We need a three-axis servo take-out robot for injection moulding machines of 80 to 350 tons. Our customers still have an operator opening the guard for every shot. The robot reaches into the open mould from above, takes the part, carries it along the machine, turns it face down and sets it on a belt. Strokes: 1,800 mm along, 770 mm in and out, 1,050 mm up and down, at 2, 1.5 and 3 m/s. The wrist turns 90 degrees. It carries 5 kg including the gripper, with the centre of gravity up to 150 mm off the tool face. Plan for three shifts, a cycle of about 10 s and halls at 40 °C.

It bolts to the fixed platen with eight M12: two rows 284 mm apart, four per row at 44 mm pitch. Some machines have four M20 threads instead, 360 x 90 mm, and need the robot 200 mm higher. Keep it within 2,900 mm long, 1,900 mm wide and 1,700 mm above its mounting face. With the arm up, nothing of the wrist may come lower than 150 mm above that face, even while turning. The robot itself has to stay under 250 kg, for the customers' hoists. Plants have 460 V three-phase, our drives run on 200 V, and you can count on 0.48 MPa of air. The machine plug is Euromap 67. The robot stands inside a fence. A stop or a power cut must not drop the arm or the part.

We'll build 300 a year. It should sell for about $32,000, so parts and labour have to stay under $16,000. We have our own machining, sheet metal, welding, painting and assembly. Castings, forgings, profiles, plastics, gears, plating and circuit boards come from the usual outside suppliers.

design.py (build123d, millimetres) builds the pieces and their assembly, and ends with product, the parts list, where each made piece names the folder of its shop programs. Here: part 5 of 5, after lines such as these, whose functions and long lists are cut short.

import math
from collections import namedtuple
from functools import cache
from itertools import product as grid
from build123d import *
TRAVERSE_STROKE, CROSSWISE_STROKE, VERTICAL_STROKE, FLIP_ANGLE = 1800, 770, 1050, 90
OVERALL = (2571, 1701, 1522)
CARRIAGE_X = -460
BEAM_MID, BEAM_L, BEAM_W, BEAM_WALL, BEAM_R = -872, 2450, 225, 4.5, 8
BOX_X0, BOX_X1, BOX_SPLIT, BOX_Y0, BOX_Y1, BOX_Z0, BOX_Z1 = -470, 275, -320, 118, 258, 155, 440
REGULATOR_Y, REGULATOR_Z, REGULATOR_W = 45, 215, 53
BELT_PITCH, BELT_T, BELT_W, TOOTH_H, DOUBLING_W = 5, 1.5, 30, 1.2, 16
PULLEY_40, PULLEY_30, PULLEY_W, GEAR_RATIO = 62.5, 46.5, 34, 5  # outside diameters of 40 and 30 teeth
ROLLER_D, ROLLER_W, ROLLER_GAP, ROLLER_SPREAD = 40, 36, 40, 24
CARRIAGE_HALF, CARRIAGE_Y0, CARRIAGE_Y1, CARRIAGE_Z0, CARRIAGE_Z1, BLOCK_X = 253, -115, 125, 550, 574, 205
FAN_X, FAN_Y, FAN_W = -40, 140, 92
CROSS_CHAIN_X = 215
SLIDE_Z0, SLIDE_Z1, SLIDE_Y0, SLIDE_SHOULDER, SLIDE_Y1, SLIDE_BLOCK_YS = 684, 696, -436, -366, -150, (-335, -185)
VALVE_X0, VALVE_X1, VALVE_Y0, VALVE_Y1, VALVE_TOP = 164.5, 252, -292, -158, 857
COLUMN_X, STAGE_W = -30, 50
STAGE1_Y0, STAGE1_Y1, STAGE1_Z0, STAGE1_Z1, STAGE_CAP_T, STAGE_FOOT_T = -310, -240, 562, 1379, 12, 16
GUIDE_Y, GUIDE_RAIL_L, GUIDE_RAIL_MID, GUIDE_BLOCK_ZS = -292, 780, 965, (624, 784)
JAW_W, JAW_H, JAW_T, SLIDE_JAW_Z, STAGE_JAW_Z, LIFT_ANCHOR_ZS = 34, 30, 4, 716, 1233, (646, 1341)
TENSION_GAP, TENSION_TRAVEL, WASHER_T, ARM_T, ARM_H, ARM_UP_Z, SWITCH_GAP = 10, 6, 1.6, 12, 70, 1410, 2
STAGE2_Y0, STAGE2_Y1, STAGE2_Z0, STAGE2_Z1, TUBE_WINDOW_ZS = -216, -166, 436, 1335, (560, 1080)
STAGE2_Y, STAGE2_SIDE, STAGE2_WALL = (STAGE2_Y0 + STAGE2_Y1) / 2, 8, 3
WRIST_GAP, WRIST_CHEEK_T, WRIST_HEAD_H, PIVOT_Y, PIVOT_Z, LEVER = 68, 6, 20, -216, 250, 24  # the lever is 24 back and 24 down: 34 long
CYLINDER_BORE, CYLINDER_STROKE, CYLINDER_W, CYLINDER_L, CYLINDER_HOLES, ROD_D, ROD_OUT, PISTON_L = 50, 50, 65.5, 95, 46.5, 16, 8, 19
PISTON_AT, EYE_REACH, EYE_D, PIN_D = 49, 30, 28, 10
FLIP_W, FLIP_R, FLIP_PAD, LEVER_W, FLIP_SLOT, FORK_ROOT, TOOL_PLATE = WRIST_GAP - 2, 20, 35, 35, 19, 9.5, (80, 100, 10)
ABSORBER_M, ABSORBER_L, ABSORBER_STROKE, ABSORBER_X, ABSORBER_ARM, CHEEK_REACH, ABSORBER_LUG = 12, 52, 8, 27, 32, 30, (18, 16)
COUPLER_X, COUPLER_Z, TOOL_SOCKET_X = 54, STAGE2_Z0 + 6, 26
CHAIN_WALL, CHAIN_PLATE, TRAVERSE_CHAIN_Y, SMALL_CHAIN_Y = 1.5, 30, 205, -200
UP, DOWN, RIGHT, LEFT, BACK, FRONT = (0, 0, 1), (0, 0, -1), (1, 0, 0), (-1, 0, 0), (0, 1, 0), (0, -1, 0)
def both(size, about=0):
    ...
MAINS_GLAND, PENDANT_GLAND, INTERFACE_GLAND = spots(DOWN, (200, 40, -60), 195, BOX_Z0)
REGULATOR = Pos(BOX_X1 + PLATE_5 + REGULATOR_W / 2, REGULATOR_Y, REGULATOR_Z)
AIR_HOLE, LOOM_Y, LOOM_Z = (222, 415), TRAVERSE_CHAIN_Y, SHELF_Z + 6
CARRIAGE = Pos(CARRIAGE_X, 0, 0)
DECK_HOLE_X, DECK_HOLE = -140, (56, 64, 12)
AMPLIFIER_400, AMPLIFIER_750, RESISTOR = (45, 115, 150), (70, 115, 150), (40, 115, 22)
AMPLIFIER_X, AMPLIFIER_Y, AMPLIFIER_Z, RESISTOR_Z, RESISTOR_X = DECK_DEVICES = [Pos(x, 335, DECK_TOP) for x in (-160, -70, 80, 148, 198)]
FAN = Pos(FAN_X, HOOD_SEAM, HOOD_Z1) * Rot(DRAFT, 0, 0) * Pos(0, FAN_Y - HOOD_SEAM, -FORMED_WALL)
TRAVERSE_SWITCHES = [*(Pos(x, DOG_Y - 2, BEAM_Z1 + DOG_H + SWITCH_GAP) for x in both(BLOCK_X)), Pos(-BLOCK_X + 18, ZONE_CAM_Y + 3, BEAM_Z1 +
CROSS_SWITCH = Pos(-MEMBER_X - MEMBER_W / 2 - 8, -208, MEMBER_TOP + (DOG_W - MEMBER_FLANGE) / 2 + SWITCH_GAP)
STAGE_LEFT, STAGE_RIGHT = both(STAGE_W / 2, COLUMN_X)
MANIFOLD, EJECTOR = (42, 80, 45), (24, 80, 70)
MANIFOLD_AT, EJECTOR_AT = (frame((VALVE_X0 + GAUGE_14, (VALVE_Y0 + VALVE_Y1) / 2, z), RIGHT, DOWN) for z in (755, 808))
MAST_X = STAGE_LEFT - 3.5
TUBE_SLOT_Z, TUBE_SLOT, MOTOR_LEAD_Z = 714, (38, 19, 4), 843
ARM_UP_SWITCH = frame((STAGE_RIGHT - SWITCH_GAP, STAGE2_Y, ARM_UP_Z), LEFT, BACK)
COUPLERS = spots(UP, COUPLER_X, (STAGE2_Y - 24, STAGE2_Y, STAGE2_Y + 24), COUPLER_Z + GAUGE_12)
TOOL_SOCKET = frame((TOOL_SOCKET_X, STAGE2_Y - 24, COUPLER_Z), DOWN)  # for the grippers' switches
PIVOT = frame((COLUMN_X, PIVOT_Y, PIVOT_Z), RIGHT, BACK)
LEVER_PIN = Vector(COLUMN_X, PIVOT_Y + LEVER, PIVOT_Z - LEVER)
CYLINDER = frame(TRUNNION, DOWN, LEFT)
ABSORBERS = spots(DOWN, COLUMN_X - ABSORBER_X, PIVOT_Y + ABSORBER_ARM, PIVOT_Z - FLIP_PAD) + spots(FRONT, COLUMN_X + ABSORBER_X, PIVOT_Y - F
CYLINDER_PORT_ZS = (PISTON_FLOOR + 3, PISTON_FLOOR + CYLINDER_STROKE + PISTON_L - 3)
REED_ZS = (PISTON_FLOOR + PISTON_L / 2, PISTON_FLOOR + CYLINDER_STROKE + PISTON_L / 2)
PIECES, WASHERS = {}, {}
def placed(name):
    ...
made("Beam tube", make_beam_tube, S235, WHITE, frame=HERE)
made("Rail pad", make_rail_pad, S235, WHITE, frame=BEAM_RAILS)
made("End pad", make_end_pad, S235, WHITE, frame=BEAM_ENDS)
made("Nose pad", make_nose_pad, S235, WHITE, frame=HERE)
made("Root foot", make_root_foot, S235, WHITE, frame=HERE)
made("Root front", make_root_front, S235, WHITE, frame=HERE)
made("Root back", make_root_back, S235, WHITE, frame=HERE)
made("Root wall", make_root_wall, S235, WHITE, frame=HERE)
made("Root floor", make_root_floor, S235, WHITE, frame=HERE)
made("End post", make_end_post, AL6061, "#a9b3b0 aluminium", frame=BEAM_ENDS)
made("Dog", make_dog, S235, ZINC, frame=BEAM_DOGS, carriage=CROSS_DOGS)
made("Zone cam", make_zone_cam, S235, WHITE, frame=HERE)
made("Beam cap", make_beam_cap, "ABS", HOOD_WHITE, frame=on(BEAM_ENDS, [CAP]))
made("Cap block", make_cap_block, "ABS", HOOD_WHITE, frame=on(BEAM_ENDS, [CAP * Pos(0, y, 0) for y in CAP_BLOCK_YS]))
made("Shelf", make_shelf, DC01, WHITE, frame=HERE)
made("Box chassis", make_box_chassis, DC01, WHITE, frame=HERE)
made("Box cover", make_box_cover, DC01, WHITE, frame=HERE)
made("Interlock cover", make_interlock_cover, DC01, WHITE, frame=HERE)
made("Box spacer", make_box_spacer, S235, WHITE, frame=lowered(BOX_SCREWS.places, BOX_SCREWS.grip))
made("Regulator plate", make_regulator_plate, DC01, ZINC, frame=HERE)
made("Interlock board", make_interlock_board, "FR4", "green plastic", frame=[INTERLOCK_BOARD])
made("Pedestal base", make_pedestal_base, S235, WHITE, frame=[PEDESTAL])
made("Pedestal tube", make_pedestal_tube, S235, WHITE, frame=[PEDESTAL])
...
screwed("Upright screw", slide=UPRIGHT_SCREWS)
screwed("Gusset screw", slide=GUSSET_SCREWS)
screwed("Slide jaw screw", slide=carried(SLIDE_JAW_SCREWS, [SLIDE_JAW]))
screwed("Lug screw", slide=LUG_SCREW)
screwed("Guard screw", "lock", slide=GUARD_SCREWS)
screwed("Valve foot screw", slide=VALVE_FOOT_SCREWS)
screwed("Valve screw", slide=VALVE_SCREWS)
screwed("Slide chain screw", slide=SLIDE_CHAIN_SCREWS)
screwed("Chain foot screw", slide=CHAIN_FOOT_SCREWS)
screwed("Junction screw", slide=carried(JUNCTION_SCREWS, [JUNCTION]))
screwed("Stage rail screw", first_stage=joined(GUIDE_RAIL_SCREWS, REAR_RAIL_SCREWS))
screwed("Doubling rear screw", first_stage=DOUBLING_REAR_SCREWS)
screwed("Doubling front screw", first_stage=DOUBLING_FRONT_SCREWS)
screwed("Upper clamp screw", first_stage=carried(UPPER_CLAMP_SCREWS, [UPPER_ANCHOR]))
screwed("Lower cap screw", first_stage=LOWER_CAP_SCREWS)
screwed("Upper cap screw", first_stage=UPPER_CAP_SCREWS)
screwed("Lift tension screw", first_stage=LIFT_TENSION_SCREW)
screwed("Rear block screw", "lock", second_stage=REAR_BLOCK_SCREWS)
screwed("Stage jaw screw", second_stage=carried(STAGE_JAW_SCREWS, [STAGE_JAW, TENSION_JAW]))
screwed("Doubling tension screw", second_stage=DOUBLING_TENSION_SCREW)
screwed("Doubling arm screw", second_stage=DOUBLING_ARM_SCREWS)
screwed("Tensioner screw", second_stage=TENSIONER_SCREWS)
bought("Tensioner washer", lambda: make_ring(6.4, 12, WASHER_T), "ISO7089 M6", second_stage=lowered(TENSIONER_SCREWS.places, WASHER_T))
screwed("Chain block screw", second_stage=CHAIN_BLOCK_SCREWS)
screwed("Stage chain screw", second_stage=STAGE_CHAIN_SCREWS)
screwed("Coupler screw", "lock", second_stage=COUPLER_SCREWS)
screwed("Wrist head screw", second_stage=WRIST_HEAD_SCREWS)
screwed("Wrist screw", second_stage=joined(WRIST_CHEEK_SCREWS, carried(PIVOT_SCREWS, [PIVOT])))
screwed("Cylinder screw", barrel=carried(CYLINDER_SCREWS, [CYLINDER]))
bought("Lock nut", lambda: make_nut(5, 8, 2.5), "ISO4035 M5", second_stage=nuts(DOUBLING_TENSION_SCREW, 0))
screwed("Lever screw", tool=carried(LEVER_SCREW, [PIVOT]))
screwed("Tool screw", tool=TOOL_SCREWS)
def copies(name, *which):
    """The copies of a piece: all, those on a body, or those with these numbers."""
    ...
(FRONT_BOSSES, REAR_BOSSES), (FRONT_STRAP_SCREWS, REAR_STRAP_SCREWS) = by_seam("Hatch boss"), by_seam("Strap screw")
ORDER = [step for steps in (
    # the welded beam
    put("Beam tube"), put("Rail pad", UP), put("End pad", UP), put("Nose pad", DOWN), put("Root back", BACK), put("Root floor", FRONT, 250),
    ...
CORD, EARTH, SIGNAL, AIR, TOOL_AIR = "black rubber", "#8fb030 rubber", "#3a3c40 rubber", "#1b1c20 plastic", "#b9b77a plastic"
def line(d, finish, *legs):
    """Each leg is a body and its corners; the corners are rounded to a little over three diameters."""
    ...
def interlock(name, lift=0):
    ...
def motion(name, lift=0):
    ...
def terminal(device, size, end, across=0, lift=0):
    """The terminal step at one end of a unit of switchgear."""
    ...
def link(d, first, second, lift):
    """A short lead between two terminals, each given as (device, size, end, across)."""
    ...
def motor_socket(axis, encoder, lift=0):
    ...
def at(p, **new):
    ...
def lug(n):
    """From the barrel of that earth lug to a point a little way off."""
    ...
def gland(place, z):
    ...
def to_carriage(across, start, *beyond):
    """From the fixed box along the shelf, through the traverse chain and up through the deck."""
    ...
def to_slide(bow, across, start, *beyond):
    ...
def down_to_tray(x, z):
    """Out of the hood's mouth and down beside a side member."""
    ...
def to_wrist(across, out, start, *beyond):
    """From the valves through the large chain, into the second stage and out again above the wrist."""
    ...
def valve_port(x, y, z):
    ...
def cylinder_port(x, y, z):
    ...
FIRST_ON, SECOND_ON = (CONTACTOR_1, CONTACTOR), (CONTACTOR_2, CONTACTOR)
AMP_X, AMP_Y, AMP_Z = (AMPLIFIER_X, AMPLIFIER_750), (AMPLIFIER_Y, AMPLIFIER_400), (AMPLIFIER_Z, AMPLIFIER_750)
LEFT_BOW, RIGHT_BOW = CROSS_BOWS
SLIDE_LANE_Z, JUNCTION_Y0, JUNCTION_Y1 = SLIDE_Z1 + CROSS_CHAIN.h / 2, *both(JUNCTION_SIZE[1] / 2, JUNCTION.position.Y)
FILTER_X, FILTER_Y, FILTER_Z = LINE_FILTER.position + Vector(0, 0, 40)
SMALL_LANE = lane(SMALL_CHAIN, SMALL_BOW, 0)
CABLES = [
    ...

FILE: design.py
    line(3, EARTH, ("frame", *lug(1), (192, 175, 200), gland(MAINS_GLAND, BOX_Z0 + 30), gland(MAINS_GLAND, BOX_Z0))),  # the mains cable's earth core
    *(line(3, EARTH, ("frame", *lug(2), (-400 + side, 165, 200), (-385 + 2 * side, 200, 260), *lug(n)[::-1])) for n, side in ((4, 10), (5, -10))),
    line(3, EARTH, ("frame", *lug(3), (-420, LOOM_Y - 27, LOOM_Z - 20), (BOX_X0 + 20, LOOM_Y - 27, LOOM_Z), (BOX_X0 - 15, LOOM_Y - 27, LOOM_Z), (BOX_X0 - 20, 150, 480), *lug(6)[::-1])),
    # along the beam
    line(3, EARTH, *to_carriage(10, [*lug(3), (-380, LOOM_Y + 10, 400), (-400, LOOM_Y + 10, LOOM_Z)], (DECK_HOLE_X, LOOM_Y + 10, 665), (DECK_HOLE_X - 50, LOOM_Y + 15, 665), *lug(7)[::-1])),
    line(10, CORD, *to_carriage(20, [terminal(*SECOND_ON, 1, -8), terminal(*SECOND_ON, 1, -8, 62), at(terminal(*SECOND_ON, 1, -8, 62), x=-90, z=400), (-200, LOOM_Y + 20, LOOM_Z)],
                                (DECK_HOLE_X, LOOM_Y + 20, 800), at(terminal(*AMP_X, -1, 14), z=800), terminal(*AMP_X, -1, 14))),
    line(9, SIGNAL, *to_carriage(0, [interlock("link"), interlock("link", 64), at(interlock("link", 64), z=LOOM_Z)], (DECK_HOLE_X, LOOM_Y, 740), (-70, 190, 740), (60, 190, 740), at(motion("link"), z=700), motion("link"))),
    line(8, AIR, *to_carriage(-20, [tuple((REGULATOR * Pos(0, REGULATOR_W / 2 + 18, 0)).position), at(REGULATOR.position, y=AIR_HOLE[0]), (REGULATOR.position.X, *AIR_HOLE), (BOX_X1 - 50, *AIR_HOLE), (100, LOOM_Y - 20, AIR_HOLE[1]), (-300, LOOM_Y - 20, AIR_HOLE[1])],
                              (DECK_HOLE_X, LOOM_Y - 20, 730), (DECK_HOLE_X, 85, 730), (215, 85, 730), (215, 10, 730), (FILTER_X, -60, FILTER_Z), (FILTER_X, FILTER_Y + 68, FILTER_Z))),
    # under the hood
    *(line(7, CORD, ("carriage", *link(7, (*a, 1, 14), (*b, 1, -14), 75))) for a, b in ((AMP_X, AMP_Y), (AMP_Y, AMP_Z))),
    *(line(5, CORD, ("carriage", terminal(*amplifier, 1, 26), terminal(*amplifier, 1, 26, lift), at(terminal(resistor, RESISTOR, 1), z=terminal(*amplifier, 1, 26, lift)[2]), terminal(resistor, RESISTOR, 1)))
      for amplifier, resistor, lift in ((AMP_Z, RESISTOR_Z, 30), (AMP_X, RESISTOR_X, 110))),
    line(4, SIGNAL, ("carriage", motion("amplifiers"), at(motion("amplifiers"), z=760), at(terminal(*AMP_Z, -1, 28), z=760), terminal(*AMP_Z, -1, 28))),
    *(line(4, SIGNAL, ("carriage", *link(4, (*a, 1, 0), (*b, 1, 0), 95))) for a, b in ((AMP_Z, AMP_Y), (AMP_Y, AMP_X))),
    *(line(1.6, finish, ("carriage", *(Vector(p) + Vector(0, side, 0) for p in (motion("fan"), at(motion("fan"), z=800), (FAN_X + 90, FAN_Y, 885), *((FAN * Pos(FAN_W / 2 + out, 0, -20)).position for out in (20, 0))))))
      for side, finish in ((-1, "#b0281e rubber"), (1, CORD))),  # the fan's two leads
    *(line(d, finish, ("carriage", terminal(*AMP_X, -1, across), at(terminal(*AMP_X, -1, across), z=z), at(motor_socket("Traverse", encoder), z=z), motor_socket("Traverse", encoder)))
      for d, finish, encoder, across, z in ((8, CORD, False, -14, 850), (5, SIGNAL, True, 0, 790))),
    *(line(d, finish, ("carriage", terminal(*AMP_Y, -1, across), at(terminal(*AMP_Y, -1, across), z=z), (x, 130, z), (x, 100, z - 75), at(motor_socket("Cross", encoder), z=z - 75), motor_socket("Cross", encoder)))
      for d, finish, encoder, across, x, z in ((7, CORD, False, -10, 77, 810), (5, SIGNAL, True, 10, 103, 775))),

    *(line(3.5, SIGNAL, ("carriage", at(p.position, z=p.position.Z + 68), at(p.position, z=CARRIAGE_Z1 + 50), *lead, at(p.position, y=70, z=720),
                         at(motion("switches"), y=70, z=720), at(motion("switches"), z=720), motion("switches")))
      for p in TRAVERSE_SWITCHES for lead in [[at(p.position, y=-20, z=CARRIAGE_Z1 + 50), at(p.position, y=20, z=720)] if p.position.Y < 0 else []]),
    line(3.5, SIGNAL, ("carriage", (FILTER_X, FILTER_Y + 30, FILTER_Z + 17), (FILTER_X, FILTER_Y + 30, 665), (220, -20, 665), (220, 15, 675), (220, 110, 675), at(motion("switches"), z=675), motion("switches"))),
    # along the crosswise frame
    *(line(d, finish, *to_slide(RIGHT_BOW, CROSS_CHAIN_X - x, [terminal(*AMP_Z, -1, across), at(terminal(*AMP_Z, -1, across), z=z), (x - 35, 150, z), (x - 35, 110, 690), *down_to_tray(x - 35, 690)],
                                (x, VALVE_Y0 - 8, SLIDE_LANE_Z), (x, VALVE_Y0 - 8, MOTOR_LEAD_Z), at(motor_socket("Lift", encoder), z=MOTOR_LEAD_Z), motor_socket("Lift", encoder)))
      for d, finish, encoder, across, x, z in ((8, CORD, False, -16, 220, 800), (5, SIGNAL, True, 6, 229, 785))),
    line(7, SIGNAL, *to_slide(RIGHT_BOW, CROSS_CHAIN_X - 210, [motion("valves"), at(motion("valves"), z=700), (176, 100, 700), *down_to_tray(176, 690)], *valve_port(207, -232, SLIDE_LANE_Z)[::-1])),
    line(8, AIR, *to_slide(RIGHT_BOW, CROSS_CHAIN_X - 200, [(FILTER_X, FILTER_Y - 68, FILTER_Z), (FILTER_X, FILTER_Y - 120, FILTER_Z), (200, -480, FILTER_Z)], *valve_port(200, -246, SLIDE_LANE_Z)[::-1])),
    line(7, SIGNAL, *to_slide(LEFT_BOW, -10, [motion("slide"), at(motion("slide"), z=718), at(motion("slide"), y=100, z=718), (-195, 100, 718), *down_to_tray(-195, 718)], (10 - CROSS_CHAIN_X, JUNCTION_Y0, SLIDE_LANE_Z))),
    # on the slide and up the column
    line(3.5, SIGNAL, ("slide", at(CROSS_SWITCH.position, y=JUNCTION_Y1, z=755), at(CROSS_SWITCH.position, z=755), at(CROSS_SWITCH.position, z=CROSS_SWITCH.position.Z + 68))),
    line(3.5, SIGNAL, ("slide", at(SMALL_LANE[0], y=JUNCTION_Y1, z=740), at(SMALL_LANE[0], z=740), SMALL_LANE[0]),
         ("first_stage", *SMALL_LANE[1:-1], at(SMALL_LANE[-1], z=ARM_UP_Z + 17), at(SMALL_LANE[-1], y=SMALL_CHAIN_Y - 8, z=ARM_UP_Z), (MAST_X - 50, SMALL_CHAIN_Y - 16, ARM_UP_Z),
          (MAST_X - 50, STAGE2_Y, ARM_UP_Z), tuple((ARM_UP_SWITCH * Pos(0, 0, 68)).position))),
    *(line(d, finish, ("slide", (190, y, MANIFOLD_AT.position.Z + MANIFOLD[0] / 2), (190, y, EJECTOR_AT.position.Z - EJECTOR[0] / 2))) for d, finish, y in ((6, AIR, -240), (3.5, SIGNAL, -215))),  # the vacuum generator's air and its sensor
    *(line(6, TOOL_AIR, *to_wrist(across, -4, start, at(p.position, y=STAGE2_Y - across, z=TUBE_WINDOW_ZS[0] - 30), at(p.position, z=COUPLER_Z + 60), at(p.position, z=p.position.Z + 20)))
      for p, across, start in zip(COUPLERS, (8, 0, -8), ([(224, STAGE2_Y - 15, EJECTOR_AT.position.Z - EJECTOR[0] / 2), (224, STAGE2_Y - 15, TUBE_SLOT_Z - 4)], *(valve_port(194, STAGE2_Y + y, TUBE_SLOT_Z - 4) for y in (-7, 1))))),
    *(line(4, finish, *to_wrist(across, 4, valve_port(182, STAGE2_Y - across - 7, TUBE_SLOT_Z + 5), (10, STAGE2_Y - across, TUBE_WINDOW_ZS[0] - 42), (10 + across, STAGE2_Y1 + 22, COUPLER_Z + 50), (COLUMN_X + 2 * across, STAGE2_Y1 + 40, COUPLER_Z), cylinder_port(x, y + 22, z)),
           ("barrel", cylinder_port(x, y, z)))
      for across, finish, (x, y, z) in ((0, AIR, (0, CYLINDER_W / 2 + 10, CYLINDER_PORT_ZS[0])), (8, AIR, (0, CYLINDER_W / 2 + 10, CYLINDER_PORT_ZS[1])),
                                        (-8, SIGNAL, (11, CYLINDER_W / 2 + 2, REED_ZS[0])))),  # both ports of the flip cylinder, and its reed switches
    line(3.5, SIGNAL, ("second_stage", (10, STAGE2_Y + 8, TUBE_WINDOW_ZS[0] - 42), at(TOOL_SOCKET.position, z=COUPLER_Z + 50), at(TOOL_SOCKET.position, z=COUPLER_Z + 11))),  # that cable's other cores, for the grippers' switches
]

# ---------------------------------------------------------------- motion
def hinge(name, base, place, way, body=None, **more):
    return {"name": name, "type": "hinge", "on": base, "moves": body or name, "at": list((CARRIAGE * place).position), "axis": list(way), **more}


def slide(name, base, body, place, way, span):
    return {"name": name, "type": "slide", "on": base, "moves": body, "at": list((CARRIAGE * place).position), "axis": list(way), "range": list(span)}


def degrees_a_mm(teeth):
    return 360 / (teeth * BELT_PITCH)


def thrust(newton_metres, teeth):
    return round(0.95 * GEAR_RATIO * newton_metres * 2000 * math.pi / (teeth * BELT_PITCH))


ROLLING = 360 / (math.pi * ROLLER_D)
WAYS = {"Traverse": BACK, "Cross": RIGHT, "Lift": RIGHT}
JOINTS = [
    slide("traverse", "frame", "carriage", Pos(0, 0, CARRIAGE_Z0), RIGHT, both(TRAVERSE_STROKE / 2, BEAM_MID - CARRIAGE_X)),
    slide("crosswise", "carriage", "slide", Pos(0, sum(SLIDE_BLOCK_YS) / 2, SLIDE_Z0), FRONT, (0, CROSSWISE_STROKE)),
    slide("vertical", "slide", "first_stage", Pos(STAGE_RIGHT, GUIDE_Y, SLIDE_Z1), UP, (-VERTICAL_STROKE / 2, 0)),
    slide("telescope", "first_stage", "second_stage", Pos(COLUMN_X, STAGE1_Y1, STAGE_JAW_Z), UP, (-VERTICAL_STROKE / 2, 0)),
    hinge("flip", "second_stage", PIVOT, RIGHT, "tool", range=[0, FLIP_ANGLE]),
    hinge("trunnion", "second_stage", CYLINDER, RIGHT, "barrel", range=[-1, 12]),
    slide("piston", "barrel", "piston", CYLINDER, Axis(CYLINDER).direction, (-PISTON_AT, CYLINDER_STROKE - PISTON_AT)),
    *(slide(body, "second_stage", body, place, Axis(place).direction, span) for body, place, span in zip(("lower_plunger", "upper_plunger"), ABSORBERS, ((-ABSORBER_STROKE, 0), (0, ABSORBER_STROKE)))),
    *(hinge(f"{axis.lower()}_{part}", base, place, WAYS[axis]) for axis, (_, place, base, _, _) in DRIVES.items() for part in ("pulley", "rotor")),
    *(hinge(body, IDLER_BASES[body], place, Axis(place).direction) for body, place in IDLERS.items()),
]
COUPLES = [
    *({"follows": f"{axis}_roller_{k}", "drive": joint, "ratio": ROLLING, "between": [f"Roller-{first + k}", f"{axis.title()} belt-1"], "friction": True}
      for axis, joint, first in (("traverse", "traverse", 0), ("lift", "vertical", 2)) for k in (1, 2)),
    {"follows": "traverse_pulley", "drive": "traverse", "ratio": -degrees_a_mm(40), "between": ["Traverse belt-1", "Traverse pulley-1"], "belt": "Traverse wrap-1"},
    {"follows": "lift_pulley", "drive": "vertical", "ratio": -degrees_a_mm(30), "between": ["Lift belt-1", "Lift pulley-1"], "belt": "Lift wrap-1"},
    {"follows": "cross_pulley", "drive": "crosswise", "ratio": degrees_a_mm(30), "between": ["Belt jaw-1", "Cross pulley-1"], "belt": "Cross belt-1"},
    {"follows": "cross_idler", "drive": "cross_pulley", "ratio": 1, "between": ["Idler pulley-1", "Cross pulley-1"], "belt": "Cross belt-1"},
    {"follows": "upper_doubler", "drive": "vertical", "ratio": degrees_a_mm(40), "between": ["Doubling jaw-1", "Doubling pulley-2"], "belt": "Doubling belt-1"},
    {"follows": "lower_doubler", "drive": "upper_doubler", "ratio": 1, "between": ["Doubling pulley-1", "Doubling pulley-2"], "belt": "Doubling belt-1"},
    {"follows": "telescope", "drive": "upper_doubler", "ratio": 1 / degrees_a_mm(40), "between": ["Doubling pulley-2", "Doubling jaw-2"], "belt": "Doubling belt-1"},
    *({"follows": f"{axis.lower()}_rotor", "drive": f"{axis.lower()}_pulley", "ratio": GEAR_RATIO, "between": [f"{axis} sun shaft-1", f"{axis} carrier-1"], "unit": True} for axis in DRIVES),
]
WELDS = [("Rail pad", "Beam tube"), ("End pad", "Beam tube"), ("Nose pad", "Beam tube"), *((side, other) for side in ("Root front", "Root back") for other in ("Beam tube", "Nose pad", "Root foot")),
         *((wall, other) for wall, top in (("Root floor", "Nose pad"), ("Root wall", "Beam tube")) for other in ("Root back", "Root front", top, "Root foot")), ("Box spacer", "Root back"),
         ("Pedestal tube", "Pedestal base"), ("Pedestal top", "Pedestal tube")]  # MAG fillet welds
WHEELS = [*copies("Roller"), "Idler pulley-1", *copies("Doubling pulley")]
AXLES = [*(f"Roller axle-{n}" for n in (1, 2, 4, 5, 3)), *copies("Doubling axle")]
JOINS = [
    *([copy, f"{other}-1", "weld"] for name, other in WELDS for copy in copies(name)),
    *([f"Cap block-{n}", f"Beam cap-{(n + 1) // 2}", "glue"] for n in range(1, 5)), *([copy, "Tip cap-1", "glue"] for copy in copies("Cap boss")), ["Window-1", "Hood rear-1", "glue"],
    *([f"Idler {ring} ring-{n}", seats[(n - 1) // 2], "press"] for ring, seats in (("outer", WHEELS), ("inner", AXLES)) for n in range(1, 15)),
    *([copy, "Flip block-1", "press"] for copy in copies("Pivot outer ring") + copies("Lever pin")), *([copy, "Pivot axle-1", "press"] for copy in copies("Pivot inner ring")),
    *([copy, hood, "glue"] for hood, bosses in (("Hood front-1", FRONT_BOSSES), ("Hood rear-1", REAR_BOSSES)) for copy in copies("Hatch boss", *bosses)), ["Edge strip-1", "Box chassis-1", "glue"],
    ["Trunnion bush-1", "Left wrist cheek-1", "press"], ["Trunnion bush-2", "Right wrist cheek-1", "press"],
    *([f"Clinch nut-{n}", f"{sheet}-1", "press"] for n, (sheet, _, _) in enumerate(CLINCH_NUTS, 1)),
    *([f"Earth stud-{n}", f"{sheet}-1", "press"] for n, sheet in enumerate(["Box chassis"] * 3 + ["Box cover", "Interlock cover"], 1)),
    *([copy, f"{seat}-1", "press"] for pin, seat in (("Member dowel", "Carriage plate"), ("Gusset dowel", "Upright"), ("Trunnion pin", "Trunnion plate")) for copy in copies(pin)),
    *([f"{axis} sun shaft-1", f"{axis} rotor-1", "clamp"] for axis in DRIVES),
    *([copy, sheet, "press"] for body, sheet in (("frame", "Box chassis-1"), ("carriage", "Deck-1")) for copy in copies("Standoff", body)),
]
# Each side member is squared to the beam, then its dowel holes are reamed together with the carriage plate's.
TOLERANCES = {"together": [["Carriage plate", f"{side} member"] for side in ("Left", "Right")]}
BODIES = {"frame": []}

for name, piece in PIECES.items():
    for n, (body, _) in enumerate(piece.copies, 1):
        BODIES.setdefault(body, []).append(f"{name}-{n}")

if __name__ == "__main__":
    assembly = Compound(children=[
        *placed("Beam tube"),  # Beam tube
        *placed("Rail pad"),  # Rail pad
        *placed("End pad"),  # End pad
        *placed("Nose pad"),  # Nose pad
        *placed("Root foot"),  # Root foot
        *placed("Root front"),  # Root front
        *placed("Root back"),  # Root back
        *placed("Root wall"),  # Root wall
        *placed("Root floor"),  # Root floor
        *placed("End post"),  # End post
        *placed("Dog"),  # Dog
        *placed("Zone cam"),  # Zone cam
        *placed("Beam cap"),  # Beam cap
        *placed("Cap block"),  # Cap block
        *placed("Shelf"),  # Shelf
        *placed("Box chassis"),  # Box chassis
        *placed("Box cover"),  # Box cover
        *placed("Interlock cover"),  # Interlock cover
        *placed("Box spacer"),  # Box spacer
        *placed("Regulator plate"),  # Regulator plate
        *placed("Interlock board"),  # Interlock board
        *placed("Pedestal base"),  # Pedestal base
        *placed("Pedestal tube"),  # Pedestal tube
        *placed("Pedestal top"),  # Pedestal top
        *placed("Tension anchor"),  # Tension anchor
        *placed("Fixed anchor"),  # Fixed anchor
        *placed("Belt clamp"),  # Belt clamp
        *placed("Belt jaw"),  # Belt jaw
        *placed("Belt lug"),  # Belt lug
        *placed("Roller"),  # Roller
        *placed("Roller axle"),  # Roller axle
        *placed("Doubling axle"),  # Doubling axle
        *placed("End washer"),  # End washer
        *placed("Cross washer"),  # Cross washer
        *placed("Carriage plate"),  # Carriage plate
        *placed("Traverse bracket"),  # Traverse bracket
        *placed("Traverse cheek"),  # Traverse cheek
        *placed("Cross bracket"),  # Cross bracket
        *placed("Bearer"),  # Bearer
        *placed("Deck"),  # Deck
        *placed("Hood stay"),  # Hood stay
        *placed("Hood front"),  # Hood front
        *placed("Hood rear"),  # Hood rear
        *placed("Hatch"),  # Hatch
        *placed("Hatch boss"),  # Hatch boss
        *placed("Seam strap"),  # Seam strap
        *placed("Window"),  # Window
        *placed("Motion board"),  # Motion board
        *placed("Left member"),  # Left member
        *placed("Right member"),  # Right member
        *placed("Stop post"),  # Stop post
        *placed("Tip plate"),  # Tip plate
        *placed("Idler fork"),  # Idler fork
        *placed("Tip cap"),  # Tip cap
        *placed("Cap boss"),  # Cap boss
        *placed("Left tray"),  # Left tray
        *placed("Right tray"),  # Right tray
        *placed("Slide plate"),  # Slide plate
        *placed("Lift bracket"),  # Lift bracket
        *placed("Lift cheek"),  # Lift cheek
        *placed("Lift guard"),  # Lift guard
        *placed("Upright"),  # Upright
        *placed("Gusset"),  # Gusset
        *placed("Doubling lug"),  # Doubling lug
        *placed("Doubling jaw"),  # Doubling jaw
        *placed("Valve frame"),  # Valve frame
        *placed("Valve cover"),  # Valve cover
        *placed("Chain foot"),  # Chain foot
        *placed("First stage"),  # First stage
        *placed("Stage cap"),  # Stage cap
        *placed("Stage foot"),  # Stage foot
        *placed("Chain mast"),  # Chain mast
        *placed("Second stage"),  # Second stage
        *placed("Doubling arm"),  # Doubling arm
        *placed("Belt tensioner"),  # Belt tensioner
        *placed("Arm flag"),  # Arm flag
        *placed("Chain block"),  # Chain block
        *placed("Coupler bracket"),  # Coupler bracket
        *placed("Wrist head"),  # Wrist head
        *placed("Left wrist cheek"),  # Left wrist cheek
        *placed("Right wrist cheek"),  # Right wrist cheek
        *placed("Trunnion plate"),  # Trunnion plate
        *placed("Pivot axle"),  # Pivot axle
        *placed("Flip block"),  # Flip block
        *placed("Tool plate"),  # Tool plate
        *placed("Beam rail"),  # Beam rail
        *placed("Cross rail"),  # Cross rail
        *placed("Guide rail"),  # Guide rail
        *placed("Rear rail"),  # Rear rail
        *placed("Carriage block"),  # Carriage block
        *placed("Slide block"),  # Slide block
        *placed("Guide block"),  # Guide block
        *placed("Rear block"),  # Rear block
        *placed("Traverse motor"),  # Traverse motor
        *placed("Traverse rotor"),  # Traverse rotor
        *placed("Traverse encoder"),  # Traverse encoder
        *placed("Traverse reducer"),  # Traverse reducer
        *placed("Traverse sun shaft"),  # Traverse sun shaft
        *placed("Traverse carrier"),  # Traverse carrier
        *placed("Traverse key"),  # Traverse key
        *placed("Traverse motor key"),  # Traverse motor key
        *placed("Traverse pulley"),  # Traverse pulley
        *placed("Traverse reducer screw"),  # Traverse reducer screw
        *placed("Traverse motor screw"),  # Traverse motor screw
        *placed("Traverse hub screw"),  # Traverse hub screw
        *placed("Traverse pulley lock washer"),  # Traverse pulley lock washer
        *placed("Traverse pulley screw"),  # Traverse pulley screw
        *placed("Cross motor"),  # Cross motor
        *placed("Cross rotor"),  # Cross rotor
        *placed("Cross encoder"),  # Cross encoder
        *placed("Cross reducer"),  # Cross reducer
        *placed("Cross sun shaft"),  # Cross sun shaft
        *placed("Cross carrier"),  # Cross carrier
        *placed("Cross key"),  # Cross key
        *placed("Cross motor key"),  # Cross motor key
        *placed("Cross pulley"),  # Cross pulley
        *placed("Cross reducer screw"),  # Cross reducer screw
        *placed("Cross motor screw"),  # Cross motor screw
        *placed("Cross hub screw"),  # Cross hub screw
        *placed("Cross pulley screw"),  # Cross pulley screw
        *placed("Lift motor"),  # Lift motor
        *placed("Lift rotor"),  # Lift rotor
        *placed("Lift encoder"),  # Lift encoder
        *placed("Lift reducer"),  # Lift reducer
        *placed("Lift sun shaft"),  # Lift sun shaft
        *placed("Lift carrier"),  # Lift carrier
        *placed("Lift key"),  # Lift key
        *placed("Lift motor key"),  # Lift motor key
        *placed("Lift pulley"),  # Lift pulley
        *placed("Lift reducer screw"),  # Lift reducer screw
        *placed("Lift motor screw"),  # Lift motor screw
        *placed("Lift hub screw"),  # Lift hub screw
        *placed("Lift pulley lock washer"),  # Lift pulley lock washer
        *placed("Lift pulley screw"),  # Lift pulley screw
        *placed("Idler pulley"),  # Idler pulley
        *placed("Doubling pulley"),  # Doubling pulley
        *placed("Idler outer ring"),  # Idler outer ring
        *placed("Idler inner ring"),  # Idler inner ring
        *placed("Pivot outer ring"),  # Pivot outer ring
        *placed("Pivot inner ring"),  # Pivot inner ring
        *placed("Traverse belt"),  # Traverse belt
        *placed("Traverse wrap"),  # Traverse wrap
        *placed("Lift belt"),  # Lift belt
        *placed("Lift wrap"),  # Lift wrap
        *placed("Cross belt"),  # Cross belt
        *placed("Doubling belt"),  # Doubling belt
        *placed("Traverse chain"),  # Traverse chain
        *placed("Cross chain"),  # Cross chain
        *placed("Large chain"),  # Large chain
        *placed("Small chain"),  # Small chain
        *placed("Buffer"),  # Buffer
        *placed("Large damper"),  # Large damper
        *placed("Small damper"),  # Small damper
        *placed("Lift damper"),  # Lift damper
        *placed("Absorber"),  # Absorber
        *placed("Absorber plunger"),  # Absorber plunger
        *placed("Absorber nut"),  # Absorber nut
        *placed("Signal socket"),  # Signal socket
        *placed("Socket nut"),  # Socket nut
        *placed("Proximity switch"),  # Proximity switch
        *placed("Switch nut"),  # Switch nut
        *placed("Gland"),  # Gland
        *placed("Large gland"),  # Large gland
        *placed("Grommet"),  # Grommet
        *placed("Edge strip"),  # Edge strip
        *placed("Deck edging"),  # Deck edging
        *placed("Tube edging"),  # Tube edging
        *placed("Earth stud"),  # Earth stud
        *placed("Earth lug"),  # Earth lug
        *placed("Earth nut"),  # Earth nut
        *placed("Earth lock washer"),  # Earth lock washer
        *placed("Earth screw"),  # Earth screw
        *placed("Gland nut"),  # Gland nut
        *placed("Large gland nut"),  # Large gland nut
        *placed("Main switch"),  # Main switch
        *placed("Main handle"),  # Main handle
        *placed("Safety controller"),  # Safety controller
        *placed("Breaker"),  # Breaker
        *placed("Mains filter"),  # Mains filter
        *placed("Contactor"),  # Contactor
        *placed("Power supply"),  # Power supply
        *placed("Small amplifier"),  # Small amplifier
        *placed("Large amplifier"),  # Large amplifier
        *placed("Braking resistor"),  # Braking resistor
        *placed("Fan"),  # Fan
        *placed("Hood hinge"),  # Hood hinge
        *placed("Standoff"),  # Standoff
        *placed("Regulator"),  # Regulator
        *placed("Regulator bowl"),  # Regulator bowl
        *placed("Line filter"),  # Line filter
        *placed("Valve manifold"),  # Valve manifold
        *placed("Vacuum generator"),  # Vacuum generator
        *placed("Junction box"),  # Junction box
        *placed("Coupler"),  # Coupler
        *placed("Coupler nut"),  # Coupler nut
        *placed("Cylinder barrel"),  # Cylinder barrel
        *placed("Cylinder rod"),  # Cylinder rod
        *placed("Rod end"),  # Rod end
        *placed("Rod end nut"),  # Rod end nut
        *placed("Trunnion pin"),  # Trunnion pin
        *placed("Trunnion bush"),  # Trunnion bush
        *placed("Lever pin"),  # Lever pin
        *placed("Member dowel"),  # Member dowel
        *placed("Gusset dowel"),  # Gusset dowel
        *placed("Transformer"),  # Transformer
        *placed("Pendant"),  # Pendant
        *placed("Pendant screen"),  # Pendant screen
        *placed("Stop button"),  # Stop button
        *placed("Machine plug"),  # Machine plug
        *placed("Clinch nut"),  # Clinch nut
        *placed("Beam rail screw"),  # Beam rail screw
        *placed("Dog screw"),  # Dog screw
        *placed("Anchor screw"),  # Anchor screw
        *placed("Anchor washer"),  # Anchor washer
        *placed("Clamp screw"),  # Clamp screw
        *placed("Tension screw"),  # Tension screw
        *placed("Post screw"),  # Post screw
        *placed("Post toe screw"),  # Post toe screw
        *placed("Zone cam screw"),  # Zone cam screw
        *placed("Cap screw"),  # Cap screw
        *placed("Shelf lock washer"),  # Shelf lock washer
        *placed("Shelf screw"),  # Shelf screw
        *placed("Box screw"),  # Box screw
        *placed("Cover lock washer"),  # Cover lock washer
        *placed("Cover screw"),  # Cover screw
        *placed("Device lock washer"),  # Device lock washer
        *placed("Device screw"),  # Device screw
        *placed("Board screw"),  # Board screw
        *placed("Regulator screw"),  # Regulator screw
        *placed("Regulator plate screw"),  # Regulator plate screw
        *placed("Chain screw"),  # Chain screw
        *placed("Carriage block screw"),  # Carriage block screw
        *placed("Roller screw"),  # Roller screw
        *placed("Bracket screw"),  # Bracket screw
        *placed("Cross bracket screw"),  # Cross bracket screw
        *placed("Member screw"),  # Member screw
        *placed("Bearer screw"),  # Bearer screw
        *placed("Deck screw"),  # Deck screw
        *placed("Stay screw"),  # Stay screw
        *placed("Hood spring washer"),  # Hood spring washer
        *placed("Hood screw"),  # Hood screw
        *placed("Hatch screw"),  # Hatch screw
        *placed("Hinge screw"),  # Hinge screw
        *placed("Strap spring washer"),  # Strap spring washer
        *placed("Strap screw"),  # Strap screw
        *placed("Fan screw"),  # Fan screw
        *placed("Cross rail screw"),  # Cross rail screw
        *placed("Stop screw"),  # Stop screw
        *placed("Tip screw"),  # Tip screw
        *placed("Idler screw"),  # Idler screw
        *placed("Fork screw"),  # Fork screw
        *placed("Boss screw"),  # Boss screw
        *placed("Tray lock washer"),  # Tray lock washer
        *placed("Tray screw"),  # Tray screw
        *placed("Filter lock washer"),  # Filter lock washer
        *placed("Filter screw"),  # Filter screw
        *placed("Tray chain screw"),  # Tray chain screw
        *placed("Tray chain nut"),  # Tray chain nut
        *placed("Slide block screw"),  # Slide block screw
        *placed("Cross clamp screw"),  # Cross clamp screw
        *placed("Lift cheek screw"),  # Lift cheek screw
        *placed("Guide block screw"),  # Guide block screw
        *placed("Upright screw"),  # Upright screw
        *placed("Gusset screw"),  # Gusset screw
        *placed("Slide jaw screw"),  # Slide jaw screw
        *placed("Lug screw"),  # Lug screw
        *placed("Guard lock washer"),  # Guard lock washer
        *placed("Guard screw"),  # Guard screw
        *placed("Valve foot screw"),  # Valve foot screw
        *placed("Valve screw"),  # Valve screw
        *placed("Slide chain screw"),  # Slide chain screw
        *placed("Chain foot screw"),  # Chain foot screw
        *placed("Junction screw"),  # Junction screw
        *placed("Stage rail screw"),  # Stage rail screw
        *placed("Doubling rear screw"),  # Doubling rear screw
        *placed("Doubling front screw"),  # Doubling front screw
        *placed("Upper clamp screw"),  # Upper clamp screw
        *placed("Lower cap screw"),  # Lower cap screw
        *placed("Upper cap screw"),  # Upper cap screw
        *placed("Lift tension screw"),  # Lift tension screw
        *placed("Rear block lock washer"),  # Rear block lock washer
        *placed("Rear block screw"),  # Rear block screw
        *placed("Stage jaw screw"),  # Stage jaw screw
        *placed("Doubling tension screw"),  # Doubling tension screw
        *placed("Doubling arm screw"),  # Doubling arm screw
        *placed("Tensioner screw"),  # Tensioner screw
        *placed("Tensioner washer"),  # Tensioner washer
        *placed("Chain block screw"),  # Chain block screw
        *placed("Stage chain screw"),  # Stage chain screw
        *placed("Coupler lock washer"),  # Coupler lock washer
        *placed("Coupler screw"),  # Coupler screw
        *placed("Wrist head screw"),  # Wrist head screw
        *placed("Wrist screw"),  # Wrist screw
        *placed("Cylinder screw"),  # Cylinder screw
        *placed("Lock nut"),  # Lock nut
        *placed("Lever screw"),  # Lever screw
        *placed("Tool screw"),  # Tool screw
    ])
    product = {
        "name": "Three-axis servo take-out robot",
        "yearly": 300,
        "pieces": {name: piece.facts for name, piece in PIECES.items()},
        "bodies": BODIES,
        "joins": JOINS,
        "joints": JOINTS,
        "couples": COUPLES,
        "loops": [{"between": ["piston", "tool"], "at": list((CARRIAGE * Pos(LEVER_PIN)).position), "axis": list(RIGHT)}],
        "stops": [{"joint": "flip", "at": angle, "between": ["Tool plate-1", f"Absorber-{k}"]} for k, angle in ((1, FLIP_ANGLE), (2, 0))],
        "followers": [{"joint": f"{end}_plunger", "between": [f"Absorber plunger-{k}", "Tool plate-1"], "toward": 1} for k, end in ((1, "lower"), (2, "upper"))],
        "slings": [["Traverse chain-1", "frame", "carriage"], ["Cross chain-1", "carriage", "slide"], ["Cross chain-2", "carriage", "slide"],
                   ["Large chain-1", "slide", "second_stage"], ["Small chain-1", "slide", "first_stage"]],
        "drives": [
            {"joint": "traverse", "by": ["Traverse motor-1", "Traverse rotor-1"], "rated": thrust(2.39, 40), "peak": thrust(7.1, 40), "speed": 2000, "brake": True},
            {"joint": "crosswise", "by": ["Cross motor-1", "Cross rotor-1"], "rated": thrust(1.27, 30), "peak": thrust(3.8, 30), "speed": 1500},
            {"joint": "vertical", "by": ["Lift motor-1", "Lift rotor-1"], "rated": thrust(2.39, 30), "peak": thrust(7.1, 30), "speed": 1500, "brake": True},  # at the first stage; the wrist goes twice as fast
            {"joint": "flip", "by": ["Cylinder barrel-1", "Cylinder rod-1"], "rated": 20.2, "peak": 20.2, "speed": 225},  # 940 N on a lever of 24 to 34: never under 22 N m while it lifts
        ],
        "tools": [{"on": "Tool plate-1", "at": [CARRIAGE_X + COLUMN_X, PIVOT_Y - FLIP_PAD - TOOL_PLATE[2], PIVOT_Z], "payload_kg": 5}],
        "carries": [{"on": ["Tool plate-1"], "newtons": 49}],
        "tolerances": TOLERANCES,
        "cables": CABLES,
        "order": ORDER,
        "show": [
            {"move": {"traverse": 460, "crosswise": 540}, "seconds": 0.8}, {"move": {"vertical": -400}, "seconds": 0.6}, {"move": {"crosswise": 760}, "seconds": 0.4},
            {"move": {"crosswise": 560}, "seconds": 0.4}, {"move": {"vertical": 0}, "seconds": 0.6}, {"move": {"traverse": -1200, "flip": 90}, "seconds": 1.3},
            {"move": {"vertical": -500}, "seconds": 0.7}, {"move": {"vertical": 0}, "seconds": 0.6}, {"move": {"traverse": 0, "flip": 0}, "seconds": 1}, {"move": {"crosswise": 0}, "seconds": 0.4},
        ],
        "stands": False,
        "mounted": ["Root foot-1", "Pedestal base-1", "Transformer-1"],  # only the root is bolted down, by the user's eight M12; the other two stand by their weight
        "edge": [0, -1, 620],
        "spec": {"size": list(OVERALL), "grams": 282000, "volts": 200, "watts": 2000},
    }
